**Background**

Small workshops, school labs and test labs want to load machines and handle samples without fencing off part of the room. They order from a catalogue, bolt the unit to a bench and teach it by hand. They need a six-axis collaborative robot arm that one person can set up and keep running. Its controller is a separate product.

**Goals**

- Carry 3 kg at the tool face, with 620 mm reach from the base axis to the wrist.
- Turn every axis at 180°/s; travel at least 140° each way at the elbow and 300° at the others.
- Hold its pose when power is cut. A trapped person must be freed without drive power.
- Let the user guide it by hand, and show its state close to the tool.
- Give the tool 24 V at 0.3 A, with signals, through an eight-pin M8 connector.
- Have no cable outside that can snag.
- Let a workshop exchange a joint with hand tools.

**Constraints**

- Volume: 1,000 arms a year.
- Mass: at most 18 kg, so that one person can lift it onto the bench.
- Tool face: ISO 9409-1-40-4-M6.
- Bench plate: four M6 threads on a 142 mm circle, with two 5 mm dowels on the same circle, opposite each other and midway between bolts.
- Supply: the controller draws up to 550 W from the mains and gives isolated 48 V, with 9 A for motion.
- Environment: indoors, dust and occasional splashes, IP54.
- Safety: ISO 10218-1 and ISO/TS 15066.
- Cost: at most €4,500 to make, without the controller.
- The maker machines and assembles small automation equipment. It cuts no gears and winds no motors, and any special tooling must pay for itself within two years.

**Design reasoning**

**Reach and loads**

1. **Two long links and an offset wrist.** The links measure 320 and 297 mm between axes. The upper arm stands 147 mm beside the base axis and the forearm comes back toward it, so the point where the first two wrist axes cross lies 132 mm aside. Stretched level, it is √(617² + 132²) = 631 mm from the base axis. A wrist with three axes through one point would be more compact, but needs nested joints of different shapes. The offset wrist uses one joint three times, at a 92 mm pitch.

2. **Full stretch sets the torque.** The last two wrist offsets, 92 and 83 mm, are square to each other and add at most √(92² + 83²) = 124 mm. The payload alone loads the shoulder with 3 × 9.81 × 0.741 = 21.8 N m. With the arm's weight I estimate 52 N m at the shoulder, 23 at the elbow and 5 at wrist 1. Seal drag raises these to about 56, 25 and 6 N m. All are still to be measured.

**Six joints from three sizes**

3. **Three sizes, used 2 + 1 + 3 times.** One large size throughout would be simplest to stock. Its bought units weigh 1.68 kg against 0.43 kg for the small one. Three large joints at the wrist add 3 × 1.25 × 9.81 × 0.617 = 23 N m at the shoulder. That makes 75 N m before drag, over the 67 N m rating. The middle size, rated 35 N m, is too weak for the shoulder. The housings are 118, 91 and 68 mm across.

4. **Strain wave gears, 100:1.** A two-stage planetary gear is longer, needs a hollow sun in each stage and has backlash: 3 arcminutes at 741 mm is 0.65 mm at the tool. A hollow cup gear gives the ratio in one stage and leaves the axis free for wires. Motors wound for 3,000 rpm give 30 rpm, or 180°/s. At 70% efficiency:

| Joint | Needed | Rated / peak | Motor × 100 × 0.7 | Brake × 100 |
|---|---|---|---|---|
| Base, shoulder | 56 N m at the shoulder | 67 / 130 | 1.25 → 87 | 1.2 → 120 |
| Elbow | 25 N m | 35 / 70 | 0.5 → 35 | 0.5 → 50 |
| Wrist | 6 N m | 10 / 35 | 0.25 → 17 | 0.2 → 20 |

5. **One crossed roller bearing carries each output.** At the base, the shoulder's 130 N m peak tilts this bearing; across the 62 mm roller circle that is a couple of 2.1 kN. Eight M5 screws on a 30 mm circle tie the gear cup to it: 130 / 0.015 / 8 = 1,083 N each. At 9 N m they clamp with about 9 kN, so friction at 0.15 holds 1,350 N. The wrist's M3 screws need 515 N and hold only about 500 N, so its two dowels must share peak torque.

**Structure that is also the cable duct**

6. **T-shaped housings, cast.** Output, cap and side port meet in one piece. Milled from solid, the large housing starts as a 137 × 118 × 132 mm block of 5.8 kg, and straight cutters cannot reach the hollow where it widens behind the port's mouth. Gravity die casting in A356 on a sand core makes that hollow. Yearly runs of 2,000, 1,000 and 3,000 housings spread the tooling cost.

7. **The cap seam slants 15°.** On the large housing it rises to 62 mm beside the port, above the port's 58.7 mm radius, so the port stays whole in the casting. Opposite, it drops to 31 mm, just below the drive board at 32 mm, which opens the board to hand and tool.

8. **Thin cast links.** The upper arm narrows to 81 mm outside diameter with a 3.5 mm wall. Its section modulus there is 15,800 mm³, so the shoulder's 130 N m peak gives 8 MPa. The wall is set by casting and stiffness. The forearm is a 64 mm tube with the same wall.

9. **Every seam at a joint's output or port is a spigot in a collar.** A dowel clocks it, radial screws hold it and a silicone ring covers them. At a large output, 130 N m over a 52 mm radius and twelve M4 screws is 208 N each; a port seam, or the base's output seam, can be bent instead, and its worst screw then sees about twice that. A flange with outside bolts would leave heads and ledges where people touch the arm.

10. **The foot follows the bench plate.** Four pockets give access to the M6 bolts. The shoulder's peak moment pulls a bolt with about 130 / (2 × 0.071) = 915 N.

**Wires, stopping and the tool**

11. **Wires run loose through hollow shafts.** Slip rings allow endless turning, which nobody asks for, and add cost and contacts that wear. Seven fine-stranded wires, six in the last joint, pass bores of 11.8 or 6.8 mm, tied at both ends. In the large joint, 360° over 146 mm is 2.5° per millimetre; in a wrist, over 91 mm, it is 4°. The wires' life under this twist is to be tested.

12. **A separate control rail feeds the drive boards' logic, gate drivers and brakes.** No motor can feed it, so opening it closes every brake at any speed. The controller can power this rail alone, in a blackout from a battery, and release one brake in pulses to free somebody.

13. **Large drives cool through the casting.** Base, shoulder and elbow boards lose heat through a gap pad and an aluminium block. The wrist bridges lose under half a watt and have neither; converters and logic may add 0.12 × 48 − 4 = 1.8 W a board, so its temperature is still to be worked out.

14. **The tool end carries the user's controls.** A lit acrylic ring shows the state. Beside it sit a guiding button and the M8 socket.

**Making**

- Housings, foot, upper arm, forearm: A356, gravity die cast, heat treated to T6, machined and painted.
- Caps: PC-ABS, injection moulded. Seam rings: silicone, compression moulded.
- Output flanges: 7075, turned and milled. Support plates: 6061, turned and milled.
- Rotor shafts: C45, turned, hardened at the seal and ground. Hollow shafts: stainless 420, hardened and ground. Cam nuts: hexagon bar, turned.
- Cable plates and foot cover: aluminium sheet, laser cut. Slide rings and cap gaskets: laser cut. Foot gasket: die cut.
- Heat blocks: sawn flat bar. Cable liners: cut nylon tube.
- Tool body and flange: 6061, turned, milled and anodised. Light ring: laser-cut acrylic.
- Boards: four layers, placed by machine.
- Bought: gears, bearings, seals, frameless motors, brakes, encoder rings and readers, connectors, button, posts and screws.

**Assembly and service**

1. Press the rotor seal into the housing and bond in the stator.
2. Lower in the rotor with its bearings; add wave washer, support plate and posts.
3. From the output end fit wave generator, cam nut and ring gear.
4. Slide in the greased cup with its roller bearing while turning the rotor slowly, then fit the output flange and hollow shaft.
5. From the cap end add brake, encoder rings, heat block where used, board and cable plate. Thread and tie the wires; test the joint.
6. Build up from the foot, with a slide ring laid in each turning seam first: lead the wires through, seat each spigot, tighten the radial screws, stretch on the seam ring and plug in. Close the foot's cover once the base joint is wired.
7. Fit the tool end and close the caps.

For service, a cap comes off with six, four or three screws. A board comes out after the contacts are drawn from its bore plug. A whole joint leaves through its seams.

**Check against the brief**

- Payload 3 kg: met by calculation, with 56, 25 and 6 N m against 67, 35 and 10 rated; the link weights are estimates. A long gripper uses up the wrist's margin.
- Reach 620 mm: met, 631 mm.
- Speed 180°/s: met by ratio and winding on every axis. Holding loads at full speed on shoulder, elbow and wrist 1 take about 8.1 A and the tool 0.3 A, which leaves 0.6 A of the 9 A for losses in motors and bridges. These are still to be worked out; if they are higher, this move must be slowed too. All six axes at rated torque and full speed would need more, so the controller slows such moves. Peak torque is available only below full speed.
- Travel: met by the joints themselves, ±140° at the elbow and ±360° elsewhere, but missed in use at the shoulder, where the arm meets the bench first. At tight elbow bends the wrist must be turned clear of the shoulder, and beyond about 155° its first housing could touch the base joint's cap. Software sets the limits; there are no hard stops. A hand could be crushed at that cap, so the limits must be safety-rated, which is still to be proved with the controller, and the elbow's is 140°. There the wrist 1 axis stays √(320² + 297² − 2 × 320 × 297 × cos 40°) = 212 mm from the shoulder axis; the wrist housing takes 34 mm of that and the cap 91, which leaves 87 mm. The housing's port and the forearm's end pass a little nearer, 320 × sin 40° = 206 mm from the shoulder axis, which leaves at least 206 − 34 − 91 = 81 mm. A fist needs 100 mm, so the controller must keep the force there within ISO/TS 15066, which is to be tested; the gaps left beside the wrist are to be checked. Question to the buyer: may the shoulder's 300° count as the joint's own travel? If not, the arm needs another layout: a taller foot would clear the bench, but the forearm, which runs only 40 mm beside the base axis, would strike that foot.
- Holding without power: met by calculation, with 120, 50 and 20 N m against 52, 23 and 5. Stopping from speed is to be tested.
- Freeing a person: provided for without drive power, to be tested with the controller; it needs the control rail. There is no mechanical release for a complete blackout. The controller therefore gets a battery for the brake release, which feeds this rail only while the release button is held, so that a blackout still closes the brakes. The rail draws at most 0.72 A × 48 V = 35 W, so ten minutes of holding the button take 5.8 Wh; a 20 Wh battery leaves the rest for the controller's own logic, losses and ageing.
- Hand guiding and visible state: button and ring provided; guiding feel to be tested. Showing the state is missed at a stop: the ring hangs on the motor rail, so it goes dark when a stop cuts that rail. Its lamps and the logic that switches them must get their own feed from the controller, which a stop leaves on; room for the wire in socket, plugs and bores has to be worked out.
- Tool supply: met while the motor rail is on, 24 V at 0.4 A. A stop cuts it, so a gripper must hold its part without power. A short there resets the tool board, and with it ring and guiding button, until it is cleared; the 24 V output still needs its own current limiter.
- No outside cable between foot and tool end: met.
- Joint exchange with hand tools: provided for; to be tried. The base joint's lower wire tie is reached through the sole, so for that joint the arm comes off the bench first.
- Mass 18 kg: met, about 14 kg estimated.
- Tool face and bench plate: met, with four M6 threads on a 40 mm circle, 50 mm boss, 25 mm recess and 6 mm pin hole; and four 6.6 mm holes on 142 mm with two 5 mm dowel holes midway between.
- 48 V supply, 550 W at the mains: met while the controller plans moves within 9 A: 9 × 48 + 35 = 467 W, which leaves it 83 W for its own losses and logic.
- IP54, ISO 10218-1 and ISO/TS 15066: to be tested. One microcontroller reads both encoders of a joint, so a single fault can falsify both; a second channel has to be designed.
- €4,500, and tooling paid back in two years: not costed; quotes for bought units, castings and moulds are needed before release. Three shared joint sizes, cast housings and laser-cut plates serve it.
- Known thin spot: 1.6 mm of metal beside the dowel hole in the forearm's collar. A shifted core can thin it further, so the casting must get more metal there.

**A dark ring**

The model that follows doesn't have the ring's own feed yet, so its ring goes out at a stop. This holds up release, because the brief asks for the state to be shown.

design.py (build123d, millimetres) builds the pieces and their assembly, and ends with product, the parts list, where each made piece names the folder of its shop programs. Its other words: bodies: what moves as one, the first standing still; joins: how the copies of a body hold; joints: a tree, each at 0 in the pose drawn; couples: gears, screws, belts and cables; order: each copy with the way it comes from, and how far; show: about six seconds of the product at work; stands: false if it is held, hung or bolted down; mounted: what a wall, door or bench holds; yearly: how many are made in a year; spec: the ratings, loads, sizes and flows of such a product; drives: what moves each axis; tools: tool points with their payload; harnesses: wires and cables with their ends, holds and runs, cut to length; tolerances: datums, sizes and fits that matter, by piece. Part 1 of 3:

FILE: design.py
"""Six-axis collaborative robot arm, 3 kg payload, 620 mm reach to the wrist."""
import math
from collections import defaultdict, namedtuple
from functools import cache
from types import SimpleNamespace

from build123d import *


# ---------------------------------------------------------------- links and pose
SHOULDER_HEIGHT, UPPER_ARM_LENGTH, FOREARM_LENGTH = 135, 320, 297
UPPER_ARM_ANGLE, FOREARM_ANGLE = 46, 134.5  # above +x
ELBOW_TRAVEL, AXIS_TRAVEL, AXIS_SPEED, GEAR_RATIO = 140, 360, 180, 100

# ---------------------------------------------------------------- sizes that all joints share
STOCK = 1.5  # machining stock on castings
CAST_WALL, MOUTH_WALL, BARREL_WALL, RIB = 4, 3, 3.5, 8
PLAY, SLIP = 0.04, 0.01  # come off pilots, spigots and bonded seats; play of a bearing's ring that slides
SEAM_DRAW = 0.05  # a collar's countersinks lie this much deeper than the spigot's threads, and so draw it onto its shoulder
GRIP, BOND, LEAD_IN = 0.01, 0.02, 0.4  # interference of journals; play of bearings and dowels in retaining compound; chamfer of seats
RING_STRETCH, RING_LIP = 0.02, 0.8  # a seam ring's lip is under its collar's size by this share; its width
RING_WIPER = 0.3  # its greased wiper is higher than the seam by this
RIM_ANGLE = 15  # slant of the seam between housing and cap
RIM_SLOPE = math.tan(math.radians(RIM_ANGLE))
PORT_STEP, PANEL_DEPTH, PANEL_TIP_R = 0.3, 0.5, 1.5  # the port's radius under the barrel's; the sunk panel on the back
SEAM_GAP, SLIDE_RING, LEDGE = 0.6, 0.25, 6  # running gap, PTFE ring in it, ledge behind a socket
CAP_DRAFT, CAP_SCREW_SINK, CAP_GAP = 0.7, 2, 0.3
REBATE, REBATE_DEPTH, CAP_SIDE = 1.5, 3.8, 2.8  # in a housing's mouth, for the cap's lip; the cap's side wall
LIP_PLAY, CRUSH_RIB, CRUSH_RIBS = 0.15, 1.2, 12  # ribs on the lip take up its play
CAP_GASKET, CAP_GASKET_GAP = 2, 1.35  # self-adhesive closed-cell foam under the lip, free and squeezed
LEAD_SLOT, COIL_STEP = 10, 2.2  # slot for the motor's leads; its winding under the stack's rim
FLAT = 0.6  # depth of the driving flats on a rotor shaft
DISC_FLOAT, HUB_RELIEF = 0.6, 1.2  # room under a brake disc, which slides on its flat; the small support plate's chamfer round its hub
WAVE_WASHER_HEIGHT, WAVE_WASHER_WIDTH, WAVE_WASHER_PLAY = 1, 1.9, 0.1
LINER = 0.5  # wall of the nylon tube that guards the wires in a hollow shaft
NUT_PITCH, NUT_THREAD, INNER_SEAL_WIDTH = 0.75, 4, 3  # the nut that clamps a wave generator, and the lip seal in it
GEAR_LEAD = 3  # the circular spline's toothed collar
GROMMET_WALL, GROMMET_RIM, GROMMET_FLANGE = 1.5, 2, {5: 1.8, 7: 2}  # stock grommets, their flanges by the bore
TIE_SEAT, TIE_BEAD, TIE_TROUGH = 3, 1.2, 1.8  # seats of the cable ties on cable plate and output flange
FLANGE_PILOT = 1.2
BOARD, BOARD_BORE, SHEET = 1.6, 10, 1
OUTPUT_RING_D, MOTOR_RING_D, RING_GAP = 26, 37, 1.5  # encoder rings and their distance under the board
RING_PITCH, RING_THREAD, RING_SEAT = 0.5, 3.3, 0.6  # their threads, and the lip that seats on the hollow shaft's end
READER, READER_HEIGHT = 5, 1
READER_SPOTS = {"output": (0, 10.5), "motor": (16, 0)}

PITCH = {2: 0.4, 2.5: 0.45, 3: 0.5, 4: 0.7, 5: 0.8, 6: 1, 8: 0.75, 16: 1.5}  # M8 and M16 are fine threads
CLEARANCE = {2: 2.4, 2.5: 2.9, 3: 3.4, 4: 4.5, 5: 5.5, 6: 6.6}
HEX_KEY = {2: 1.5, 2.5: 2, 3: 2.5, 4: 3, 5: 4}
CAP_HEAD = {2: 3.8, 2.5: 4.5, 3: 5.5, 4: 7, 5: 8.5}  # ISO 4762
SUNK_HEAD = {2.5: 5.6, 3: 6.72, 4: 8.96}  # ISO 10642
BUTTON_HEAD = {2.5: (4.7, 1.4), 3: (5.7, 1.65)}  # ISO 7380
HEAD_BELOW = 0.1  # a seam screw's head under the collar's skin
HEAD_PLAY = 0.5  # a counterbore over its cap screw's head

Screws = namedtuple("Screws", "count m length circle")
Bearing = namedtuple("Bearing", "name bore d width")
B6700, B6702, B6704 = Bearing("6700", 10, 15, 4), Bearing("6702", 15, 21, 4), Bearing("6704", 20, 27, 4)
B6802, B6804, B6805 = Bearing("6802", 15, 24, 5), Bearing("6804", 20, 32, 7), Bearing("6805", 25, 37, 7)
HEAT_BLOCK, HEAT_SCREWS, HEAT_SCREW_SEAT = (30, 10), Screws(2, 2.5, 12, 8), 8.2  # leads a large drive's heat to the casting
GAP_PAD, GAP_PAD_GAP = 2.5, 2  # between that block and the board, free and squeezed


class JointSize:
    """One size of joint. Its z is the joint's axis, from the output (-z) to the cap; the side port lies along +x."""

    def __init__(self, **sizes):
        self.__dict__.update(sizes)
        self.r = self.d / 2
        self.collar_r = self.r - self.ring_wall
        self.socket_r = self.spigot / 2
        self.spigot_r = self.socket_r - PLAY / 2
        self.throat_r = self.socket_r - self.shoulder
        self.mouth_r = self.r - MOUTH_WALL
        self.rebate_r = self.mouth_r + REBATE
        self.hub_r = self.front.d / 2 + 3
        self.cable_r = self.tube / 2 - 1.1 - LINER
        # stations along the axis, from the output to the cap
        self.z_seam = -self.edge - self.ring
        self.z_flange = self.z_seam - self.sink
        self.z_flange_hub = self.z_flange - self.flange_hub
        self.z_output = self.z_flange + self.flange_web
        self.z_cup = self.z_output + self.inner_ring_width
        self.z_rollers = self.z_cup - self.roller + 0.5
        self.z_web = self.z_cup + self.cup_length
        self.z_roller_flange = -self.edge + self.roller_screws.m + 0.5
        self.z_ledge = self.z_roller_flange + self.roller_screws.length / 2
        self.z_front_bearing = self.z_web + self.seal_width + 0.5
        self.z_hub = self.z_front_bearing + self.front.width - 0.5
        self.z_stack = self.z_front_bearing + self.front.width + 1.5
        self.z_floor = self.z_stack - self.winding - 1
        self.z_rear_bearing = self.z_stack + self.stack + 1
        self.z_pilot = self.z_rear_bearing + self.winding
        self.z_deck = self.z_pilot + 2
        self.z_brake = self.z_rear_bearing + self.rear.width + WAVE_WASHER_HEIGHT + self.plate_floor
        self.z_journal_end = self.z_brake - DISC_FLOAT
        self.z_posts = self.z_brake + 2
        self.z_shaft_end = self.z_brake + self.brake_length
        self.z_board = self.z_shaft_end + 6
        self.z_tube_end = self.z_board - RING_GAP - RING_SEAT
        self.z_cable_plate = self.z_board + BOARD + self.upper_post
        self.z_boss = self.z_cable_plate + SHEET + self.upper_post
        self.z_cam = self.z_web - self.ring_gear_width - 0.5
        self.z_inner_seal = self.z_cam - NUT_THREAD
        self.z_nose = self.z_inner_seal + 0.3
        self.z_nut = self.z_inner_seal - INNER_SEAL_WIDTH - LEAD_IN
        self.at_port = SimpleNamespace(**vars(self) | {"sink": self.port_sink})  # the sizes of the port's seam


# The first three lines of each size are its outside
SHOULDER = JointSize(
    name="Shoulder", d=118, edge=69, port=65, ring=13, blend=8,
    rim=46.5, top=73, cap_round=7, post_r=50, post_angles=(34, 90, 146, 214, 270, 326), post_m=3,
    panel_tip=(-31, 22), panel_back=(-19, 15),
    ring_wall=2.5, spigot=104, sink=4, port_sink=4, shoulder=6, dowel=3, seam_screws=Screws(12, 4, 12, None), cap_wall=2.5, cap_screw=10,
    flange_web=6, flange_bore=88, flange_screws=Screws(8, 5, 12, 45), flange_hub=8.5, tube=15, guide=B6702, inner_seal=23,
    inner_ring_width=14, land=55, output_seal=63, output_seal_width=5, roller_circle=62, roller=3, nose=78, roller_d=100, roller_screws=Screws(12, 4, 16, 92),
    gear=25, cup_d=63.5, cup_length=32, boss=40, boss_length=4, cup_screws=Screws(8, 5, 12, 30), cup_dowel_r=17,
    ring_gear=85, ring_gear_width=10, gear_collar=67, gear_screws=Screws(12, 4, 16, 75),
    front=B6805, rear=B6805, seal=32, seal_width=4, seat=22, nut=27, rear_seat=24, shaft_bore=17.5, washer_sheet=0.45,
    stator=70, stack=18, winding=5, air_gap=51, drum=40, motor_torque=1.25, amps=6.8,
    plate_floor=2, brake=56, brake_length=18, brake_screws=Screws(3, 3, 16, 49), brake_torque=1.2,
    post_flats=5.5, post_stud=10, upper_post=16, upper_stud=6, grommet_bore=7, tie_at=(19, 214), board_flat=44,
    core_floor=-42.5, core_gap=-42.5, core_side=0, rated=67, peak=130,
    gauge=20, phase_leads=2, wire_lengths={"bore": 42, "shaft": 175, "motor": 80, "brake": 55},
    plugs={"motor": "JST VH 6", "port": "Nano-Fit 2x4", "bore": "Nano-Fit 2x4", "brake": "JST PH 2"},
    sockets={"motor": (37, -5.6, 90), "port": (36, 13, 180), "bore": (-34, 8.5, 0), "brake": (35, -21.7, 90)})
ELBOW = JointSize(
    name="Elbow", d=91, edge=57, port=47, ring=10, blend=6,
    rim=35, top=54, cap_round=5, post_r=38.5, post_angles=(51, 129, 231, 309), post_m=3,
    panel_tip=(-24, 16), panel_back=(-16, 10),
    ring_wall=2, spigot=79, sink=4, port_sink=1, shoulder=5.5, dowel=3, seam_screws=Screws(10, 3, 10, None), cap_wall=2.5, cap_screw=10,
    flange_web=5, flange_bore=67, flange_screws=Screws(8, 4, 10, 36), flange_hub=4, tube=10, guide=B6700, inner_seal=17,
    inner_ring_width=12, land=45, output_seal=52, output_seal_width=4, roller_circle=50, roller=2.4, nose=63, roller_d=84, roller_screws=Screws(12, 3, 12, 77),
    gear=20, cup_d=50.8, cup_length=29, boss=32, boss_length=3.5, cup_screws=Screws(8, 4, 10, 24), cup_dowel_r=13.5,
    ring_gear=70, ring_gear_width=7.5, gear_collar=54, gear_screws=Screws(12, 3, 12, 62),
    front=B6804, rear=B6804, seal=28, seal_width=4, seat=16, nut=22, rear_seat=18, shaft_bore=12, washer_sheet=0.4,
    stator=60, stack=10, winding=4.5, air_gap=43, drum=33, motor_torque=0.5, amps=3.6,
    plate_floor=2, brake=50, brake_length=11, brake_screws=Screws(3, 3, 12, 43), brake_torque=0.5,
    post_flats=5.5, post_stud=10, upper_post=10, upper_stud=6, grommet_bore=5, tie_at=(16, 129), board_flat=33,
    core_floor=-17.5, core_gap=-17.5, core_side=0, rated=35, peak=70,
    gauge=20, phase_leads=1, wire_lengths={"bore": 36, "shaft": 140, "motor": 67, "brake": 41},
    plugs={"motor": "JST VH 3", "port": "Nano-Fit 2x4", "bore": "JST PH 7", "brake": "JST PH 2"},
    sockets={"motor": (26.5, -9, 90), "port": (26, 7, 180), "bore": (-32.5, 2, 90), "brake": (26.5, -20, 90)})
WRIST = JointSize(
    name="Wrist", d=68, edge=42, port=43, ring=7, blend=7,
    rim=30, top=45, cap_round=4, post_r=27.5, post_angles=(60, 180, 300), post_m=2.5,
    panel_tip=(-18, 11), panel_back=(-14, 7),
    ring_wall=1.5, spigot=58, sink=3, port_sink=3, shoulder=5, dowel=2, seam_screws=Screws(8, 2.5, 8, None), cap_wall=2, cap_screw=6,
    flange_web=3.5, flange_bore=48, flange_screws=Screws(8, 3, 8, 23), flange_hub=3.5, tube=10, guide=B6700, inner_seal=17,
    inner_ring_width=10, land=30, output_seal=37, output_seal_width=4, roller_circle=35, roller=2, nose=46, roller_d=62, roller_screws=Screws(8, 3, 10, 56),
    gear=14, cup_d=35.6, cup_length=23.5, boss=23, boss_length=3, cup_screws=Screws(8, 3, 8, 17), cup_dowel_r=9.5,
    ring_gear=50, ring_gear_width=5.5, gear_collar=38, gear_screws=Screws(8, 3, 10, 44),
    front=B6802, rear=B6704, seal=21, seal_width=3, seat=14, nut=21, rear_seat=18, shaft_bore=11, washer_sheet=0.3,
    stator=50, stack=8, winding=4, air_gap=35, drum=26, motor_torque=0.25, amps=1.1,
    plate_floor=2, brake=44, brake_length=9, brake_screws=Screws(3, 2, 10, 39), brake_torque=0.2,
    post_flats=5, post_stud=8, upper_post=6, upper_stud=4.5, grommet_bore=5, tie_at=(13, 180), board_flat=25,
    core_floor=-21.5, core_gap=11.5, core_side=18, rated=10, peak=35,
    gauge=26, phase_leads=2, wire_lengths={"bore": 33, "shaft": 110, "motor": 50, "brake": 33},
    plugs={"motor": "JST PH 6", "port": "JST PH 7", "bore": "JST PH 7", "brake": "JST PH 2"},
    sockets={"motor": (21, -6, 90), "port": (21, 10, 90), "bore": (-12, 20.8, 30), "brake": (19.3, -17, 90)})
AXES = (SHOULDER, SHOULDER, ELBOW, WRIST, WRIST, WRIST)
DOWEL_LENGTH, DOWEL_PROUD = 6, 2.5

# ---------------------------------------------------------------- foot
FOOT_R, FOOT_RIM, FOOT_DRAFT = 79, 17, 0.6
FOOT_TOP = SHOULDER_HEIGHT + SHOULDER.z_seam
FOOT_FLARE = ((77.5, FOOT_RIM), (64.5, 28.5), (59.3, 45))
FOOT_BOLTS = Screws(4, 6, None, 142)
POCKET_BACK, POCKET_FRONT = (56, 13), (80, 39)  # distance from the axis and half width of a bolt pocket
POCKET_WALL_R, POCKET_BLEND = 61, 2.5
FOOT_ROOM_R, FOOT_REBATE_R, COVER_R, COVER_SINK = 54, 57.3, 65, 3.5
COVER_SCREWS = Screws(6, 3, 6, 122)
GASKET, GASKET_GAP, GASKET_WIDTH = 3, 2, 3.1  # self-adhesive closed-cell foam, free and squeezed
FOOT_DOWEL = 5
INLET_HEIGHT, INLET_FACE, INLET_BOSS, INLET_M = 27, 72, 26, 16  # seat of the supply socket
INLET_STEM = 18

# ---------------------------------------------------------------- arms
ARM_WALL = 3.5
UPPER_ARM_SPAN = UPPER_ARM_LENGTH - SHOULDER.port - ELBOW.port
UPPER_ARM_WAIST = ((58.5, 15), (50.5, 33), (44.5, 55), (41.5, 80), (40.5, 125), (41, 165), (42, 182), (45, 195))  # radius, station
FOREARM_R, FOREARM_OFFSET, FOREARM_FLARE = 32, 40, 14
FOREARM_SPAN = FOREARM_LENGTH - WRIST.port
# control sections of the forearm's bend: inner point, outer point (along the forearm, away from the elbow ring), half width
FOREARM_BEND = (((45.5, 0), (-45.5, 0), 45.5), ((45.5, 6), (-43, 14), 45), ((48, 8), (-18, 50), 35), ((54, 8), (30, 72), 32), ((80, 8), (80, 72), 32))
FOREARM_BEND_ROOM = (((34, 0), (-34, 0), 34), ((30, 16), (-36, 17), 34), ((42, 12), (-16, 45), 33), ((54, 11.5), (31, 68.5), 28.5), ((80, 11.5), (80, 68.5), 28.5))
MOUNT, MOUNT_HEIGHT = 10, 4  # cable tie mounts, on pads inside the arms
UPPER_ARM_PADS, FOREARM_PADS = ((41.5, 45), (36.5, 165)), (215,)  # radius and station; station

# ---------------------------------------------------------------- tool end; z = 0 at the last seam ring, the tool toward -z
TOOL_BODY_END, LIGHT_RING, TOOL_SHOULDER, TOOL_FACE = -18.3, 2, -28, -34
LIGHT_GAP = 0.3  # beside and inside the light ring, filled with clear sealant
TOOL_BACK = TOOL_BODY_END - LIGHT_RING - LIGHT_GAP
TOOL_BOSS, TOOL_RECESS, TOOL_RECESS_DEPTH, TOOL_PIN = 50, 25, 6, 6  # ISO 9409-1-40-4-M6
TOOL_THREADS = Screws(4, 6, 8, 40)  # ISO 9409-1-40-4-M6
TOOL_COUNTERSINK = 6.6  # at the mouths of threads and pin hole, so that no burr stands on the tool face
TOOL_FLOOR, TOOL_ROOM_R, TOOL_BOARD_R, TOOL_WASHER = -21.5, 23, 22.5, 0.5
TOOL_SCREWS, TOOL_SCREW_SEAT, TOOL_SCREW_ANGLE = Screws(4, 2.5, 16, 52.6), -9.3, 15
TOOL_BOARD_SCREWS = Screws(2, 2.5, 6, 36)
WINDOW, WINDOW_DEPTH, WINDOW_ANGLES = 16, 2.8, (60, 150, 240, 330)  # let the lamps shine into the light ring
FITTING_Z, BUTTON_ANGLE, TOOL_SOCKET_ANGLE = -9, 40, 140
FITTING_SEAT_R, FITTING_WELL, FITTING_M, FITTING_STEM, FITTING_HEAD = 29.5, 10.5, 8, 5, 5
TOOL_SOCKETS = {"bus": (9.7, 3.2, 90), "socket": (-10.5, 3, 270), "button": (-3.5, 0.5, 0)}

# ---------------------------------------------------------------- electrics: the nets on each plug's pins
VOLTS, BRAKE_WATTS, WRIST_RAIL, CONTROL_RAIL = 48, 4, "+48V_WRIST", "+48V_CONTROL"
BUS_NETS = ("+48V", "+48V", "GND", "GND", "CANH", "CANL", CONTROL_RAIL)
MOTOR_NETS, BRAKE_NETS = ("PHASE_U", "PHASE_V", "PHASE_W"), (CONTROL_RAIL, "BRAKE")
TOOL_NETS, BUTTON_NETS = ("AI0", "AI1", "DI0", "DI1", "+24V", "DO0", "DO1", "GND"), ("GUIDE", "GND")

X, Y, Z = Vector(1, 0, 0), Vector(0, 1, 0), Vector(0, 0, 1)
UP = (Align.CENTER, Align.CENTER, Align.MIN)
DOWN = (Align.CENTER, Align.CENTER, Align.MAX)


# ================================================================ sketches and holes
def polar(r, angle, z=0):
    return Vector(r * math.cos(math.radians(angle)), r * math.sin(math.radians(angle)), z)


def section(points):
    """Half section of a round piece, from (radius, z) corners."""
    with BuildSketch(Plane.XZ) as sketch:
        with BuildLine():
            Polyline(*points, close=True)
        make_face()
    return sketch.sketch


def chamfered(corners):
    """The corners of a closed outline; one given as (r, z, size) is broken by that size."""
    points = []
    for before, corner, after in zip(corners[-1:] + corners[:-1], corners, corners[1:] + corners[:1]):
        if len(corner) == 2:
            points.append(corner)
            continue
        for other in (before, after):
            share = corner[2] / math.dist(corner[:2], other[:2])
            points.append((corner[0] + share * (other[0] - corner[0]), corner[1] + share * (other[1] - corner[1])))
    return points


def band(r0, r1, z0, z1, edge=0):
    """Corners of a plain ring."""
    return chamfered([(r, z, edge) if edge else (r, z) for r, z in ((r0, z0), (r1, z0), (r1, z1), (r0, z1))])


# mouths: planes whose z points out of the metal; kind: drill, flat, ream, tap or tap through; sink: countersink's diameter
Holes = namedtuple("Holes", "mouths d depth kind sink", defaults=("drill", 0))


def spaced(count, start=None):
    """Evenly spaced angles that straddle +x, unless a start is given."""
    return [(180 / count if start is None else start) + k * 360 / count for k in range(count)]


def on_face(r, angles, z, way):
    return [Plane(polar(r, a, z), x_dir=polar(1, a), z_dir=Z * way) for a in angles]


def bolt_circle(screws, z, way, start=None):
    return on_face(screws.circle / 2, spaced(screws.count, start), z, way)


def on_rim(r, angles, z):
    return [Plane(polar(r, a, z), x_dir=Z, z_dir=polar(1, a)) for a in angles]


def moved(holes, frame):
    return {name: h._replace(mouths=[Plane(frame * m.location) for m in h.mouths]) for name, h in holes.items()}


def cut_holes(holes):
    """Cuts named sets of holes from the piece that is being built."""
    for h in holes.values():
        r = h.d / 2
        mouth = [(0, 0.1), (h.sink / 2 + 0.1, 0.1), (r, r - h.sink / 2)] if h.sink else [(0, 0.1), (r, 0.1)]
        floor = [(r, -h.depth), (0, -h.depth)]
        if h.kind == "tap":
            core, drilled = r - PITCH[h.d] / 2, h.depth + 1.6 * PITCH[h.d]
            floor = [(r, -h.depth), (core, -h.depth), (core, -drilled), (0, -drilled)]
        with Locations(*h.mouths):
            add(Solid.revolve(section(mouth + floor).face(), 360, Axis.Z), mode=Mode.SUBTRACT)


def turned(points, holes=None):
    """A round piece from its half section, with its holes."""
    with BuildPart() as piece:
        revolve(section(points), Axis.Z)
        cut_holes(holes or {})
    return piece.part


def spider(hub_r, j, width, root):
    """A disc with an arm to each post."""
    with BuildSketch() as outline:
        Circle(hub_r)
        for angle in j.post_angles:
            with Locations(polar(j.post_r / 2, angle)):
                SlotCenterToCenter(j.post_r, width, rotation=angle)
        fillet([v for v in outline.vertices() if abs(math.hypot(v.X, v.Y) - hub_r) < 0.01 and abs(v.Y) > 0.01], root)
    return outline.sketch


def keyed_bore(seat):
    """The bore that takes a rotor shaft's seat with its flat."""
    with BuildSketch() as bore:
        Circle(seat / 2)
        with Locations((seat / 2 - FLAT + PLAY / 2, 0)):
            Rectangle(seat, seat, align=(Align.MIN, Align.CENTER), mode=Mode.SUBTRACT)
    return bore.sketch


# ================================================================ seams
# A spigot sits in a collar, clocked by a dowel and held by radial screws under the rubber ring.
# In a seam's frame the ring lies from z = 0 upward, the collar's piece below it, the dowel on +x.
def collar_corners(j):
    tip = j.ring - SEAM_GAP
    return [(j.collar_r, 0), (j.collar_r, tip), (j.socket_r, tip, LEAD_IN), (j.socket_r, -j.sink)]


def seam_screw_seats(j, r, deeper=0):
    return on_rim(r, spaced(j.seam_screws.count), j.ring / 2 + 0.15 - deeper)


def dowel_seat(j, way):
    return on_face(j.socket_r - j.shoulder / 2, [0], -j.sink, way)


def collar_holes(j):
    m = j.seam_screws.m
    return {"collar screws": Holes(seam_screw_seats(j, j.collar_r, SEAM_DRAW), CLEARANCE[m], j.collar_r - j.socket_r + 0.5, sink=SUNK_HEAD[m] + 2 * HEAD_BELOW),
            "collar dowel": Holes(dowel_seat(j, 1), j.dowel + 0.2, DOWEL_PROUD + 0.5)}


def spigot_holes(j):
    return {f"{j.name} spigot screws": Holes(seam_screw_seats(j, j.socket_r), j.seam_screws.m, j.socket_r - j.flange_bore / 2 + 0.3, "tap through"),
            f"{j.name} spigot dowel": Holes(dowel_seat(j, -1), j.dowel + BOND, DOWEL_LENGTH - DOWEL_PROUD, "ream")}


def port_seam(j):
    return Plane((j.port, 0, 0), x_dir=-Z, z_dir=X).location


def collar_cut(j):
    """What is turned away from a casting to leave a collar."""
    return turned(chamfered([(j.r + 5, 0), *collar_corners(j), (0, -j.sink), (0, j.ring + 5), (j.r + 5, j.ring + 5)]))


def spigot_cut(j):
    """What is turned away from a casting to leave a spigot."""
    r, end = j.spigot_r, -j.sink
    return turned(chamfered([(0, end), (r, end, LEAD_IN), (r, j.ring), (j.r + 5, j.ring), (j.r + 5, end - 5), (0, end - 5)]))


def make_seam_ring(j):
    bore, lip, top = j.collar_r + 0.2, round(j.collar_r * (1 - RING_STRETCH), 1), j.ring - 0.15
    with BuildPart() as ring:
        wiper = [(bore + 0.7, top), (bore + 0.3, j.ring + RING_WIPER), (bore, j.ring + RING_WIPER)]
        revolve(section([(lip, 0), (j.r, 0), (j.r, top), *wiper, (bore, 3 * RING_LIP), (lip, RING_LIP)]), Axis.Z)
        fillet(ring.edges().filter_by(GeomType.CIRCLE).group_by(SortBy.RADIUS)[-1].sort_by(Axis.Z)[-1], 0.5)
    return ring.part


def slide_ring_radii(j):
    return j.socket_r + 0.2, j.collar_r - 0.2


def make_slide_ring(j):
    return turned(band(*slide_ring_radii(j), 0, SLIDE_RING))


# ================================================================ housings and caps
def rim_plane(j, lift=0):
    return Plane((0, 0, j.rim), x_dir=(1, 0, RIM_SLOPE), z_dir=(-RIM_SLOPE, 0, 1)).offset(lift)


@cache
def housing_skin(j):
    """Barrel and port with their blend and the sunk panel, longer than the housing."""
    with BuildPart() as panel:
        with BuildSketch(Plane.XZ):
            tip = Vector(j.panel_tip)
            Polygon(tip, *[tip + (Vector(-j.r, z) - tip) * 1.2 for z in reversed(j.panel_back)], align=None)
            fillet(vertices().sort_by(Axis.X)[-1], PANEL_TIP_R)
        extrude(amount=j.r, both=True)
        Cylinder(j.r - PANEL_DEPTH, j.d, mode=Mode.SUBTRACT)
    with BuildPart() as skin:
        Cylinder(j.r, 2 * j.d, rotation=(0, 0, 180))
        with BuildSketch(Plane.YZ):
            Circle(j.r - PORT_STEP)
        extrude(amount=j.d)
        fillet([e for e in skin.edges() if e.geom_type not in (GeomType.LINE, GeomType.CIRCLE)], j.blend)
        add(panel.part, mode=Mode.SUBTRACT)
    return skin.part


@cache
def housing_room(j):
    """The cored hollow: gear chamber, motor chamber, the cable way round them and the port."""
    deck, barrel_r, inside_r = j.z_deck + STOCK, j.stator / 2 + BARREL_WALL, j.r - CAST_WALL
    ledge = -j.port_sink - LEDGE
    with BuildPart() as room:
        add(turned(chamfered([(0, j.core_side - j.port), (inside_r - 1.5, j.core_side - j.port), (inside_r - 1.5, ledge, 2), (0, ledge)])).moved(port_seam(j)))
        split(bisect_by=Plane.XY.offset(j.core_floor))
        revolve(section(chamfered([(0, j.core_gap), (inside_r, j.core_gap, 1), (inside_r, j.d), (0, j.d)])), Axis.Z)
        add(turned([(0, ledge), (j.throat_r, ledge), (j.throat_r, STOCK - j.port_sink), (j.socket_r - STOCK, STOCK - j.port_sink),
                    (j.socket_r - STOCK, j.ring + 5), (0, j.ring + 5)]).moved(port_seam(j)))
        gear_r = j.ring_gear / 2 + CAST_WALL
        revolve(section([(0, -j.edge), (gear_r, -j.edge), (gear_r, j.z_floor - 1), (barrel_r, j.z_floor + 3), (barrel_r, deck), (0, deck)]), Axis.Z, mode=Mode.SUBTRACT)
        if j.core_gap < deck:
            with BuildSketch(Plane.XY.offset(deck)):  # a rib under each post
                Circle(barrel_r - 0.1)
                for angle in j.post_angles:
                    Rectangle(j.r - 2, RIB, rotation=angle, align=(Align.MIN, Align.CENTER))
                fillet([root for root in vertices() if math.hypot(root.X, root.Y) < barrel_r and abs(root.Y) > 1], 2.5)
            extrude(amount=j.core_floor - deck, mode=Mode.SUBTRACT)
        with Locations((j.stator / 2, 0, j.z_stack + j.stack)):
            Box(4 * BARREL_WALL - 3, LEAD_SLOT, 12, align=UP)
        revolve(section(chamfered([
            (0, -j.edge - 5), (j.roller_d / 2 - STOCK, -j.edge - 5), (j.roller_d / 2 - STOCK, j.z_ledge - STOCK, 1), (j.ring_gear / 2 - STOCK, j.z_ledge - STOCK),
            (j.ring_gear / 2 - STOCK, j.z_web - STOCK, 1), (j.seal / 2 - STOCK, j.z_web - STOCK), (j.seal / 2 - STOCK, j.z_hub), (j.hub_r, j.z_hub),
            (j.hub_r, j.z_floor, 0.8), (j.stator / 2 - STOCK, j.z_floor, 0.8), (j.stator / 2 - STOCK, deck + 1), (0, deck + 1)])), Axis.Z)
    return room.part


def housing_ends(j, stock):
    """The planes of the output end, the rim and the port's end, looking outward."""
    return [Plane((0, 0, -j.edge - stock), z_dir=-Z), rim_plane(j, stock), Plane.YZ.offset(j.port + j.ring - SEAM_GAP + stock)]


def housing_holes(j):
    return {"roller bearing screws": Holes(bolt_circle(j.roller_screws, j.z_ledge, -1), j.roller_screws.m, j.roller_screws.length / 2 + 1.2, "tap"),
            "ring gear screws": Holes(bolt_circle(j.gear_screws, j.z_web, -1), j.gear_screws.m, j.gear_screws.length - j.ring_gear_width + 1.5, "tap"),
            "posts": Holes(on_face(j.post_r, j.post_angles, j.z_deck, 1), j.post_m, j.post_stud - (j.z_posts - j.z_deck) + 1, "tap"),
            **moved(collar_holes(j.at_port), port_seam(j))}


def slanted_plug(j, r, depth):
    """A cylinder that reaches from the cap's side to a depth under the rim."""
    with BuildPart() as plug:
        Cylinder(r, j.top, align=UP)
        split(bisect_by=rim_plane(j, -depth))
        split(bisect_by=rim_plane(j, 1), keep=Keep.BOTTOM)
    return plug.part


def make_housing(j):
    seat = (j.front.d + BOND) / 2
    with BuildPart() as housing:
        add(housing_skin(j))
        for end in housing_ends(j, 0)[:2] + housing_ends(j, STOCK)[2:]:
            split(bisect_by=end, keep=Keep.BOTTOM)
        add(housing_room(j), mode=Mode.SUBTRACT)
        # seats of roller bearing, ring gear, lip seal, rotor bearing and stator, and the mouth
        revolve(section(chamfered([
            (0, -j.edge - 1), (j.r, -j.edge - 1), (j.r, -j.edge), (j.roller_d / 2, -j.edge, LEAD_IN), (j.roller_d / 2, j.z_ledge), (j.ring_gear / 2, j.z_ledge, LEAD_IN),
            (j.ring_gear / 2, j.z_web), (j.seal / 2, j.z_web), (j.seal / 2, j.z_front_bearing), (seat, j.z_front_bearing),
            (seat, j.z_hub - LEAD_IN), (seat + LEAD_IN + 0.5, j.z_hub + 0.5), (seat + LEAD_IN + 0.5, j.z_stack), (j.stator / 2, j.z_stack),
            (j.stator / 2, j.z_deck, LEAD_IN), (j.mouth_r, j.z_deck), (j.mouth_r, j.top), (0, j.top)])), Axis.Z, mode=Mode.SUBTRACT)
        add(slanted_plug(j, j.rebate_r, REBATE_DEPTH), mode=Mode.SUBTRACT)
        add(collar_cut(j.at_port).moved(port_seam(j)), mode=Mode.SUBTRACT)
        cut_holes(housing_holes(j))
    return housing.part


def cap_dome(j, side=0, top=0):
    """The cap's outside, or its inside behind walls of these thicknesses, running on below the rim."""
    slope, low = math.tan(math.radians(CAP_DRAFT)), j.rim - j.r * RIM_SLOPE - REBATE_DEPTH
    with BuildPart() as dome:
        with Locations((0, 0, low)):
            Cone(j.r - side + (j.rim - low) * slope, j.r - side - (j.top - top - j.rim) * slope, j.top - top - low, align=UP)
        fillet(dome.edges().sort_by(Axis.Z)[-1], j.cap_round - top)
    return dome.part


def cap_screw_well(j):
    """The head's well and the hole under it."""
    well_r, hole_r, seat = BUTTON_HEAD[j.post_m][0] / 2 + 0.4, CLEARANCE[j.post_m] / 2, j.top - CAP_SCREW_SINK
    return turned([(0, j.z_boss), (hole_r, j.z_boss), (hole_r + 0.1, seat), (well_r, seat), (well_r + 0.2, j.top + 1), (0, j.top + 1)])


def cap_room(j):
    """The cap's inside, less the screw bosses that run into its wall."""
    width = BUTTON_HEAD[j.post_m][0] + 2.5
    free = j.r - CAP_SIDE - j.post_r - width / 2 > 2  # a boss that stands off the wall is tied to it by a rib
    with BuildPart() as room:
        add(cap_dome(j, CAP_SIDE, j.cap_wall))
        with BuildSketch(Plane.XY.offset(j.z_boss)):
            for angle in j.post_angles:
                with Locations(polar(j.post_r + 5, angle)):
                    SlotCenterToCenter(10, 0.6 * j.cap_wall if free else width, rotation=angle)
                if free:
                    with Locations(polar(j.post_r, angle)):
                        Circle(width / 2)
        extrude(amount=j.top - j.z_boss, taper=-2, mode=Mode.SUBTRACT)
    return room.part


def cap_lip(j):
    """Bears in the housing's rebate, so that a push on the cap goes into the casting and not into the posts."""
    r = CRUSH_RIB / 2
    rib = turned([(0, -2), (r - 0.25, -2), (r, -1.2), (r, 1), (0, 1)])
    with BuildPart() as lip:
        add(slanted_plug(j, j.rebate_r - LIP_PLAY, REBATE_DEPTH - CAP_GASKET_GAP))
        chamfer(lip.faces().filter_by(GeomType.PLANE).sort_by(Axis.Z)[0].edges(), 0.25)
        with Locations(*[p + Z * (j.rim + p.X * RIM_SLOPE) for p in (polar(j.rebate_r - r, a) for a in spaced(CRUSH_RIBS))]):
            add(rib)
    return lip.part


def make_cap(j):
    with BuildPart() as cap:
        add(cap_dome(j))
        split(bisect_by=rim_plane(j, CAP_GAP))
        add(cap_lip(j))
        add(cap_room(j), mode=Mode.SUBTRACT)
        well = cap_screw_well(j)
        with Locations(*[polar(j.post_r, a) for a in j.post_angles]):
            add(well, mode=Mode.SUBTRACT)
    return cap.part


def make_cap_gasket(j):
    """An oval of eight arcs, which lies on the slanted floor of the rebate."""
    stretch = 1 / math.cos(math.radians(RIM_ANGLE))
    with BuildPart() as gasket:
        with BuildSketch():
            for r, mode in ((j.rebate_r - 0.1, Mode.ADD), (j.mouth_r - 0.2, Mode.SUBTRACT)):
                with BuildLine():
                    for start in spaced(8):
                        ThreePointArc(*[(stretch * p.X, p.Y) for p in (polar(r, start + a) for a in (0, 22.5, 45))])
                make_face(mode=mode)
        extrude(amount=CAP_GASKET)
    return gasket.part


# ================================================================ made pieces inside a joint
def output_flange_section(j):
    """In the frame of its seam."""
    r, face, tube_r = j.spigot_r, -j.sink, j.tube / 2
    floor, tip, hub, seat = face + j.flange_web, j.ring - SEAM_GAP, face - j.flange_hub, tube_r + BOND / 2
    end = hub - TIE_SEAT - TIE_BEAD
    return chamfered([(j.cable_r, end, 0.6), (tube_r + 0.8, end, 0.3), (tube_r + 0.8, hub), (tube_r + 2.5, hub, LEAD_IN), (tube_r + 2.5, face), (r, face, LEAD_IN), (r, tip),
                      (j.flange_bore / 2, tip, LEAD_IN), (j.flange_bore / 2, floor + FLANGE_PILOT), (j.land / 2, floor + FLANGE_PILOT, 0.3), (j.land / 2, floor),
                      (seat, floor, LEAD_IN), (seat, hub + 1), (j.cable_r, hub + 1)])


def output_flange_holes(j):
    return {"flange screws": Holes(bolt_circle(j.flange_screws, -j.sink, -1), CLEARANCE[j.flange_screws.m], j.flange_web + 0.5), **spigot_holes(j)}


def tie_tongue(j):
    """The trough on the hub to which the wires are tied: its root, the radius of the tie's seat and its flat side."""
    return -j.sink - j.flange_hub, j.tube / 2, j.cable_r - TIE_TROUGH


def make_output_flange(j):
    root, seat_r, side = tie_tongue(j)
    with BuildPart() as flange:
        revolve(section(output_flange_section(j)), Axis.Z)
        revolve(section(band(seat_r, j.tube, root - TIE_SEAT, root)), Axis.Z, mode=Mode.SUBTRACT)
        with Locations((side, 0, root)):
            Box(2 * j.tube, 2 * j.tube, 2 * TIE_SEAT, align=(Align.MAX, Align.CENTER, Align.MAX), mode=Mode.SUBTRACT)
        cut_holes(output_flange_holes(j))
    return flange.part


def output_shaft_section(j):
    bore, r, start = j.tube / 2 - 1, (j.tube - SLIP) / 2, j.z_flange_hub + 1
    return chamfered([(bore, start, 0.2), (r, start, 0.3), (r, j.z_tube_end, 0.3), (bore, j.z_tube_end, 0.2)])


def make_output_shaft(j):
    return turned(output_shaft_section(j))


def liner_sizes(j):
    """Outer radius, from and to; it stands a little out of the mouth under the board."""
    return j.cable_r + LINER, j.z_flange_hub + 1, j.z_board - RING_GAP + 0.5


def make_cable_liner(j):
    r, start, end = liner_sizes(j)
    return turned(band(r - LINER, r, start, end))


def journal_radii(j):
    return [(b.bore + GRIP) / 2 for b in (j.front, j.rear)]


def guide_bearing_floor(j):
    return j.z_shaft_end - j.guide.width - 0.3


def rotor_shaft_section(j):
    """The ball bearing in its rear end centres the hollow shaft under the output encoder's ring."""
    seat, rear_seat, drum, bore, well = j.seat / 2 - 0.01, j.rear_seat / 2 - 0.01, j.drum / 2 - PLAY / 2, j.shaft_bore / 2, (j.guide.d + BOND) / 2
    (front_r, rear_r), front, rear, floor = journal_radii(j), j.z_front_bearing + j.front.width, j.z_rear_bearing, guide_bearing_floor(j)
    return chamfered([(bore, j.z_nose), (seat, j.z_nose, 0.5), (seat, j.z_web - 0.5), (front_r, j.z_web - 0.5, 0.2), (front_r, front), (front_r + 1.2, front),
                      (front_r + 1.2, front + 0.5), (drum + 1.5, front + 0.5), (drum + 1.5, j.z_stack), (drum, j.z_stack), (drum, rear - 1, LEAD_IN),
                      (rear_r + 1, rear - 1), (rear_r + 1, rear), (rear_r, rear), (rear_r, j.z_journal_end, 0.2), (rear_seat, j.z_journal_end),
                      (rear_seat, j.z_shaft_end, 0.3), (well, j.z_shaft_end, 0.3), (well, floor), (well - 0.8, floor), (well - 0.8, floor - 0.5), (bore, floor - 0.5)])


def rotor_flats(j):
    """Seat, from and to, for the wave generator and for the brake disc."""
    return [(j.seat, j.z_nose, j.z_web - 0.5), (j.rear_seat, j.z_journal_end, j.z_shaft_end)]


def make_rotor_shaft(j):
    with BuildPart() as shaft:
        revolve(section(rotor_shaft_section(j)), Axis.Z)
        for seat, start, end in rotor_flats(j):
            with Locations((seat / 2 - FLAT, 0, start)):
                Box(2, seat, end - start, align=(Align.MIN, Align.CENTER, Align.MIN), mode=Mode.SUBTRACT)
    return shaft.part


def cam_nut_section(j):
    corner = j.nut / math.sqrt(3) + 0.5
    return chamfered([(j.inner_seal / 2, j.z_nut, LEAD_IN), (j.nut / 2 - 0.3, j.z_nut), (corner, j.z_nut + 1.5), (corner, j.z_cam), (j.seat / 2, j.z_cam),
                      (j.seat / 2, j.z_inner_seal), (j.inner_seal / 2, j.z_inner_seal)])


def make_cam_nut(j):
    """Clamps the wave generator against the rotor shaft's shoulder; its lip seal shuts the grease's way along the hollow shaft."""
    with BuildPart() as nut:
        with BuildSketch(Plane.XY.offset(j.z_nut)):
            RegularPolygon(j.nut / 2, 6, major_radius=False)
        extrude(amount=j.z_cam - j.z_nut)
        revolve(section(cam_nut_section(j)), Axis.Z, mode=Mode.INTERSECT)
    return nut.part


def support_plate_radius(j):
    return min(j.post_r + 3.5, j.mouth_r - 0.5)


def support_plate_section(j):
    r, pilot, floor = support_plate_radius(j), j.stator / 2 - PLAY / 2, j.z_brake - j.plate_floor
    seat, hub, bore = (j.rear.d + SLIP) / 2, j.rear.d / 2 + 3, j.rear.d / 2 - 2.5
    mouth = (bore, j.z_brake, HUB_RELIEF) if j is WRIST else (bore, j.z_brake)
    return chamfered([(seat, j.z_rear_bearing, LEAD_IN), (hub, j.z_rear_bearing), (hub, j.z_pilot), (pilot, j.z_pilot, LEAD_IN), (pilot, j.z_deck),
                      (r, j.z_deck), (r, j.z_posts), (j.brake / 2, j.z_posts, LEAD_IN), (j.brake / 2, j.z_brake), mouth, (bore, floor), (seat, floor)])


def support_plate_outline(j):
    return spider(j.stator / 2 + 2, j, j.post_flats + 1, 4.5)


def support_plate_holes(j):
    holes = {"posts": Holes(on_face(j.post_r, j.post_angles, j.z_posts, 1), CLEARANCE[j.post_m], j.z_posts - j.z_deck + 0.3),
             "brake screws": Holes(bolt_circle(j.brake_screws, j.z_brake, 1), j.brake_screws.m, j.z_brake - j.z_pilot + 0.3, "tap through")}
    if j is not WRIST:
        holes["heat block screws"] = Holes(heat_screw_seats(j, j.z_posts), HEAT_SCREWS.m, HEAT_SCREWS.length - HEAT_SCREW_SEAT + 0.7, "tap")
    return holes


def make_support_plate(j):
    with BuildPart() as plate:
        revolve(section(support_plate_section(j)), Axis.Z)
        if j is not WRIST:  # the small plate stays round
            extrude(support_plate_outline(j), j.top, both=True, mode=Mode.INTERSECT)
        cut_holes(support_plate_holes(j))
    return plate.part


def heat_block_top(j):
    """The block stands beside the brake, under the copper of the bridges."""
    return Vector(0, -(j.brake + HEAT_BLOCK[1]) / 2 - 0.3, j.z_board - GAP_PAD_GAP)


def heat_screw_seats(j, z):
    return [Plane((side * HEAT_SCREWS.circle / 2, -j.brake / 2 - 3.6, z), x_dir=X, z_dir=Z) for side in (-1, 1)]


def heat_block_holes(j):
    m, top = HEAT_SCREWS.m, heat_block_top(j).Z
    return {"screws": Holes(heat_screw_seats(j, top), CLEARANCE[m], top - j.z_posts + 0.3),
            "screw heads": Holes(heat_screw_seats(j, top), CAP_HEAD[m] + HEAD_PLAY, top - j.z_posts - HEAT_SCREW_SEAT, "flat")}


def make_heat_block(j):
    top = heat_block_top(j)
    with BuildPart() as block:
        with Locations(top):
            Box(*HEAT_BLOCK, top.Z - j.z_posts, align=DOWN)
        cut_holes(heat_block_holes(j))
    return block.part


def make_gap_pad():
    with BuildPart() as pad:
        Box(*HEAT_BLOCK, GAP_PAD, align=UP)
    return pad.part


def make_cable_plate(j):
    width, (tie_r, angle) = j.post_flats + 1, j.tie_at
    with BuildPart() as plate:
        extrude(spider(9, j, width, 1.5), SHEET)
        Hole(j.grommet_bore / 2 + GROMMET_WALL)
        with Locations(*[polar(j.post_r, a) for a in j.post_angles]):
            Hole(CLEARANCE[j.post_m] / 2)
        with Locations(*[polar(tie_r, angle) + polar(width / 2 + 0.6, angle + side) for side in (90, -90)]):  # a waist keeps the cable tie in place
            Hole(TIE_SEAT / 2 + 0.2)
    return plate.part


def make_drive_board(j):
    with BuildPart() as board:
        with BuildSketch():
            Circle(j.mouth_r - 0.5)
            with Locations((j.board_flat, 0)):  # the wires come up past this flat
                Rectangle(j.r, j.d, align=(Align.MIN, Align.CENTER), mode=Mode.SUBTRACT)
        extrude(amount=BOARD)
        Hole(BOARD_BORE / 2)
        with Locations(*[polar(j.post_r, a) for a in j.post_angles]):
            Hole(j.post_m / 2 + 0.1)
    return board.part


# ================================================================ bought units inside a joint
def make_roller_bearing_outer(j):
    race, middle, face = j.roller_circle / 2 + 0.25, j.z_rollers, j.z_output + 2
    return turned(chamfered([
        (j.output_seal / 2, face), (j.nose / 2, face, 0.5), (j.nose / 2, j.z_roller_flange), (j.roller_d / 2, j.z_roller_flange), (j.roller_d / 2, j.z_ledge, 0.5),
        (j.cup_d / 2 + 1.5, j.z_ledge), (j.cup_d / 2 + 1.5, j.z_cup + 1), (race, j.z_cup + 1), (race, middle + j.roller), (race + j.roller, middle), (race, middle - j.roller),
        (race, face + j.output_seal_width), (j.output_seal / 2, face + j.output_seal_width)]),
        {"screws": Holes(bolt_circle(j.roller_screws, j.z_ledge, 1), CLEARANCE[j.roller_screws.m], j.z_ledge - j.z_roller_flange)})


def inner_ring_holes(j):
    return {"flange": Holes(bolt_circle(j.flange_screws, j.z_output, -1), j.flange_screws.m, j.flange_screws.length - j.flange_web + 1.5),
            "cup": Holes(bolt_circle(j.cup_screws, j.z_cup, 1, 0), j.cup_screws.m, j.cup_screws.length - j.boss_length + 1.5)}


def cup_dowel_seats(j, z):
    return on_face(j.cup_dowel_r, spaced(2, 180 / j.cup_screws.count), z, 1)


def make_roller_bearing_inner(j):
    # the row of crossed rollers is one ridge on this ring
    race, middle, step = j.roller_circle / 2, j.z_rollers, j.z_output + j.output_seal_width + 2.3
    land, bore = j.land / 2 - 0.01, j.tube / 2 + 0.5
    return turned(chamfered([
        (bore, j.z_output), (land, j.z_output, LEAD_IN), (land, step), (race, step), (race, middle - j.roller), (race + j.roller + 0.2, middle), (race, middle + j.roller),
        (race, j.z_cup + 1), (j.boss / 2 + 0.01, j.z_cup + 1, 0.3), (j.boss / 2 + 0.01, j.z_cup), (bore, j.z_cup)]),
        {**inner_ring_holes(j), "dowels": Holes(cup_dowel_seats(j, j.z_cup), j.dowel + BOND, DOWEL_LENGTH / 2)})


def make_flexspline(j):
    # the toothed band, which the cam bends oval, is round at its pitch circle
    r, floor, teeth = j.cup_d / 2, j.z_cup + j.boss_length, j.z_cam - 1
    return turned(chamfered([(j.tube / 2 + 0.5, j.z_cup), (j.boss / 2, j.z_cup), (j.boss / 2, floor - 0.5), (r - 1.2, floor - 0.5), (r - 0.3, floor + 0.4), (r - 0.3, teeth),
                             (r, teeth), (r, j.z_web - 0.5), (r - 0.8, j.z_web - 0.5, 0.3), (r - 0.8, floor + 0.6), (r - 1.4, floor), (j.tube / 2 + 0.5, floor)]),
                  {"screws": Holes(bolt_circle(j.cup_screws, floor, 1, 0), CLEARANCE[j.cup_screws.m], j.boss_length),
                   "dowels": Holes(cup_dowel_seats(j, floor), j.dowel + BOND, j.boss_length)})


def make_circular_spline(j):
    """The cup finds the mesh in the toothed collar while it is still round, before it meets the cam."""
    bore, r, face = j.cup_d / 2 + 0.1, j.ring_gear / 2 - 0.01, j.z_web - j.ring_gear_width
    return turned(chamfered([(bore, face - GEAR_LEAD, LEAD_IN), (j.gear_collar / 2, face - GEAR_LEAD), (j.gear_collar / 2, face), (r, face, 0.3), (r, j.z_web, 0.3), (bore, j.z_web, 0.3)]),
                  {"screws": Holes(bolt_circle(j.gear_screws, j.z_web, 1), CLEARANCE[j.gear_screws.m], j.ring_gear_width)})


def make_wave_generator(j):
    # the oval cam and its flexible ball bearing are one round piece
    r, race = j.cup_d / 2 - 0.85, j.cup_d / 10
    with BuildPart() as cam:
        with Locations((0, 0, j.z_cam)):
            Cylinder(r, j.ring_gear_width, align=UP)
        chamfer(cam.edges().sort_by(Axis.Z)[0], 0.5)  # leads the cup on
        for z in (j.z_cam, j.z_cam + j.ring_gear_width):
            revolve(section(band(r - 1 - race, r - 1, z - 1, z + 1)), Axis.Z, mode=Mode.SUBTRACT)
        extrude(keyed_bore(j.seat), -j.d, mode=Mode.SUBTRACT)
    return cam.part


def make_stator(j):
    r, bore, low, high = j.stator / 2 - PLAY / 2, j.air_gap / 2, j.z_stack, j.z_stack + j.stack
    coil = j.stator / 2 - COIL_STEP
    return turned(chamfered([(bore, low), (bore + 0.5, low), (bore + 0.5, low - j.winding, 1), (coil, low - j.winding, 1), (coil, low), (r, low), (r, high), (coil, high),
                             (coil, high + j.winding, 1), (bore + 0.5, high + j.winding, 1), (bore + 0.5, high), (bore, high)]))


def make_magnet_rotor(j):
    return turned(band(j.drum / 2, j.air_gap / 2 - 0.6, j.z_stack, j.z_stack + j.stack, LEAD_IN))


def ball_track(b, gap):
    # where a ball bearing's rings meet; the row of balls is a ridge on the inner one
    r, w = b.bore / 2 + 0.16 * (b.d - b.bore) + gap, b.width
    return [(r, 0), (r, w / 2 - 1), (r + 0.8, w / 2), (r, w / 2 + 1), (r, w)]


def make_ball_bearing_inner(b):
    return turned(chamfered([(b.bore / 2, 0, 0.3), *ball_track(b, 0), (b.bore / 2, b.width, 0.3)]))


def make_ball_bearing_outer(b):
    return turned(chamfered([(b.d / 2, 0, 0.3), *ball_track(b, 0.03), (b.d / 2, b.width, 0.3)]))


def make_lip_seal(shaft, bore, width):
    lip, r = shaft / 2 - 0.2, bore / 2 + 0.1
    return turned(chamfered([(lip + 0.6, 0), (r, 0, 0.3), (r, width, 0.3), (r - 0.9, width), (r - 0.9, 1), (lip + 1.3, 1), (lip + 0.8, width - 0.4), (lip, width - 0.6), (lip, width - 1)]))


def make_wave_washer(j):
    """Three waves, at its working height."""
    wave, outer = (WAVE_WASHER_HEIGHT - j.washer_sheet) / 2, j.rear.d / 2 - WAVE_WASHER_PLAY
    rims = [Edge.make_spline([polar(r, a, wave + wave * math.cos(math.radians(3 * a))) for a in range(0, 360, 10)], periodic=True) for r in (outer - WAVE_WASHER_WIDTH, outer)]
    with BuildPart() as washer:
        extrude(Face.make_surface_from_curves(*rims), j.washer_sheet, dir=Z)
    return washer.part


def brake_screw_seat(j):
    return j.z_brake + j.brake_screws.length - 1.5 * j.brake_screws.m

def make_brake(j):
    """Friction plate, armature and coil body, with the slot in which the disc runs."""
    bore, slot, z, screws = j.rear_seat / 2 + 3, j.brake_screws.circle / 2 - 3, j.z_brake, j.brake_screws
    mouths = bolt_circle(screws, j.z_shaft_end, 1)
    return turned(chamfered([(bore, z), (j.brake / 2 - 0.05, z, 0.5), (j.brake / 2 - 0.05, j.z_shaft_end), (bore, j.z_shaft_end), (bore, z + 3), (slot, z + 3), (slot, z + 1.2), (bore, z + 1.2)]),
                  {"screws": Holes(mouths, CLEARANCE[screws.m], j.brake_length), "heads": Holes(mouths, CAP_HEAD[screws.m] + 0.4, j.z_shaft_end - brake_screw_seat(j))})


def make_brake_disc(j):
    with BuildPart() as disc:
        with Locations((0, 0, j.z_brake)):
            Cylinder(j.rear_seat / 2 + 2, 5, align=UP)
        with Locations((0, 0, j.z_brake + 1.3)):
            Cylinder(j.brake_screws.circle / 2 - 3.5, 1.6, align=UP)
        extrude(keyed_bore(j.rear_seat), j.d, mode=Mode.SUBTRACT)
    return disc.part


def slotted_ring(points, slot_r):
    """An encoder ring with two slots for its key; it is screwed on with removable thread lock."""
    with BuildPart() as ring:
        revolve(section(points), Axis.Z)
        with Locations(*on_face(slot_r, spaced(2), max(z for _, z in points), 1)):
            Box(2, 2, RING_SEAT - 0.1, align=DOWN, mode=Mode.SUBTRACT)
    return ring.part


def make_motor_encoder_ring(j):
    """A cup on the rotor shaft's end; its rim carries the poles round the output ring."""
    end, top, seat, well, bore = j.z_shaft_end, j.z_board - RING_GAP, j.rear_seat / 2, OUTPUT_RING_D / 2 + 0.8, j.guide.d / 2 - 0.7
    return slotted_ring([(seat, end - RING_THREAD), (seat + 2, end - RING_THREAD), (seat + 2, end + 0.6), (MOTOR_RING_D / 2, end + 0.6), (MOTOR_RING_D / 2, top), (well, top),
                         (well, end + 1.4), (bore, end + 1.4), (bore, end), (seat, end)], MOTOR_RING_D / 2)


def make_output_encoder_ring(j):
    r, end, top = j.tube / 2, j.z_tube_end, j.z_board - RING_GAP
    return slotted_ring([(r, end - RING_THREAD), (r + 1.2, end - RING_THREAD), (r + 1.2, top - 2), (OUTPUT_RING_D / 2, top - 2), (OUTPUT_RING_D / 2, top),
                         (r - 1, top), (r - 1, end), (r, end)], r + 0.5)


def make_encoder_reader():
    with BuildPart() as reader:
        Box(READER, READER, READER_HEIGHT, align=DOWN)
    return reader.part


def make_post(j, length, stud):
    with BuildPart() as post:
        with BuildSketch():
            RegularPolygon(j.post_flats / 2, 6, major_radius=False, rotation=30)
        extrude(amount=length)
        Cylinder(j.post_m / 2, stud, align=DOWN)
        with Locations((0, 0, length)):
            Hole(j.post_m / 2, post_thread(length))
    return post.part


def post_thread(length):
    return min(length - 1.2, 8)


def make_grommet(j):
    """Guides the wires onto the axis, clear of the plate's edge."""
    neck, flange = j.grommet_bore / 2 + GROMMET_WALL, GROMMET_FLANGE[j.grommet_bore]
    with BuildPart() as grommet:
        with Locations((0, 0, flange / 2), (0, 0, -SHEET - flange / 2)):
            Cylinder(neck + GROMMET_RIM, flange)
        fillet(grommet.edges(), 0.4 * flange)
        Cylinder(neck, SHEET, align=DOWN)
        Hole(j.grommet_bore / 2)
        fillet(grommet.edges(Select.LAST).filter_by(GeomType.CIRCLE), 0.2 * flange)
    return grommet.part


# ================================================================ screws and pins
def socket_screw(m, length, head, key):
    top = max(corner[1] for corner in head)
    with BuildPart() as screw:
        revolve(section(chamfered([(0, -length), (m / 2, -length, 0.12 * m), *head, (0, top)])), Axis.Z)
        with BuildSketch(Plane.XY.offset(top)):
            RegularPolygon(key / 2, 6, major_radius=False)
        extrude(amount=-0.55 * key, mode=Mode.SUBTRACT)
    return screw.part


def make_cap_screw(screws):
    m, r = screws.m, CAP_HEAD[screws.m] / 2
    return socket_screw(m, screws.length, [(m / 2, 0), (r, 0), (r, m, 0.1 * m)], HEX_KEY[m])


def make_sunk_screw(screws):
    m, r = screws.m, SUNK_HEAD[screws.m] / 2
    return socket_screw(m, screws.length, [(m / 2, m / 2 - r), (r, 0)], HEX_KEY[m] - 0.5)


def make_button_screw(m, length):
    r, high = BUTTON_HEAD[m][0] / 2, BUTTON_HEAD[m][1]
    with BuildPart() as screw:
        add(socket_screw(m, length, [(m / 2, 0), (r, 0), (r, high)], HEX_KEY[m] - 0.5))
        fillet(screw.edges().filter_by(GeomType.CIRCLE).sort_by(Axis.Z)[-1], 0.85 * high)
    return screw.part


def make_dowel(j):
    return turned(chamfered([(0, 0), (j.dowel / 2, 0, 0.3), (j.dowel / 2, DOWEL_LENGTH, 0.3), (0, DOWEL_LENGTH)]))


# ================================================================ foot
FOOT_SEAM = Pos(0, 0, FOOT_TOP)
INLET = Plane((0, INLET_FACE, INLET_HEIGHT), x_dir=X, z_dir=Y)


def foot_skin():
    j, top = SHOULDER, FOOT_TOP + SHOULDER.ring - SEAM_GAP + STOCK
    with BuildPart() as pockets:
        with BuildSketch(Plane.XY.offset(FOOT_RIM)):
            with PolarLocations(0, FOOT_BOLTS.count, 45):
                Polygon((POCKET_BACK[0], -POCKET_BACK[1]), (POCKET_FRONT[0], -POCKET_FRONT[1]), POCKET_FRONT, POCKET_BACK, align=None)
        extrude(amount=FOOT_TOP - FOOT_RIM, taper=-2)
        with Locations((0, 0, FOOT_RIM)):
            Cone(POCKET_WALL_R, j.r + 0.1, FOOT_TOP - FOOT_RIM, align=UP, mode=Mode.SUBTRACT)
        fillet([e for e in pockets.edges() if e.center().Z < FOOT_TOP - 1 and math.hypot(e.center().X, e.center().Y) < FOOT_R - 1], POCKET_BLEND)
    with BuildPart() as foot:
        with BuildSketch(Plane.XZ):
            with BuildLine():
                ThreePointArc(*FOOT_FLARE)
                Polyline(FOOT_FLARE[-1], (j.r - 0.5, top), (0, top), (0, -STOCK), (FOOT_R + FOOT_DRAFT / 2, -STOCK), (FOOT_R - FOOT_DRAFT / 2, FOOT_RIM - 1), FOOT_FLARE[0])
            make_face()
        revolve(axis=Axis.Z)
        add(pockets.part, mode=Mode.SUBTRACT)
        with BuildSketch(Plane.XY.offset(FOOT_RIM - 2)):  # boss for the supply socket
            with Locations((0, INLET_FACE + 2)):
                RectangleRounded(INLET_BOSS + 6, 20, 3, align=(Align.CENTER, Align.MAX))
        extrude(amount=INLET_HEIGHT + INLET_BOSS / 2 + 3 - FOOT_RIM, taper=2)
    return foot.part


def foot_rooms():
    """The hollow from below and the socket from above, as cast."""
    j, floor = SHOULDER, FOOT_TOP - SHOULDER.sink
    below = turned(chamfered([(0, -STOCK), (FOOT_ROOM_R, -STOCK), (FOOT_ROOM_R - 1.6, floor - LEDGE, 3), (j.throat_r + 0.3, floor - LEDGE), (j.throat_r, floor + STOCK), (0, floor + STOCK)]))
    above = turned([(0, floor + STOCK), (j.socket_r - STOCK - 0.7, floor + STOCK), (j.socket_r - STOCK, FOOT_TOP + j.ring + 3), (0, FOOT_TOP + j.ring + 3)])
    return below, above
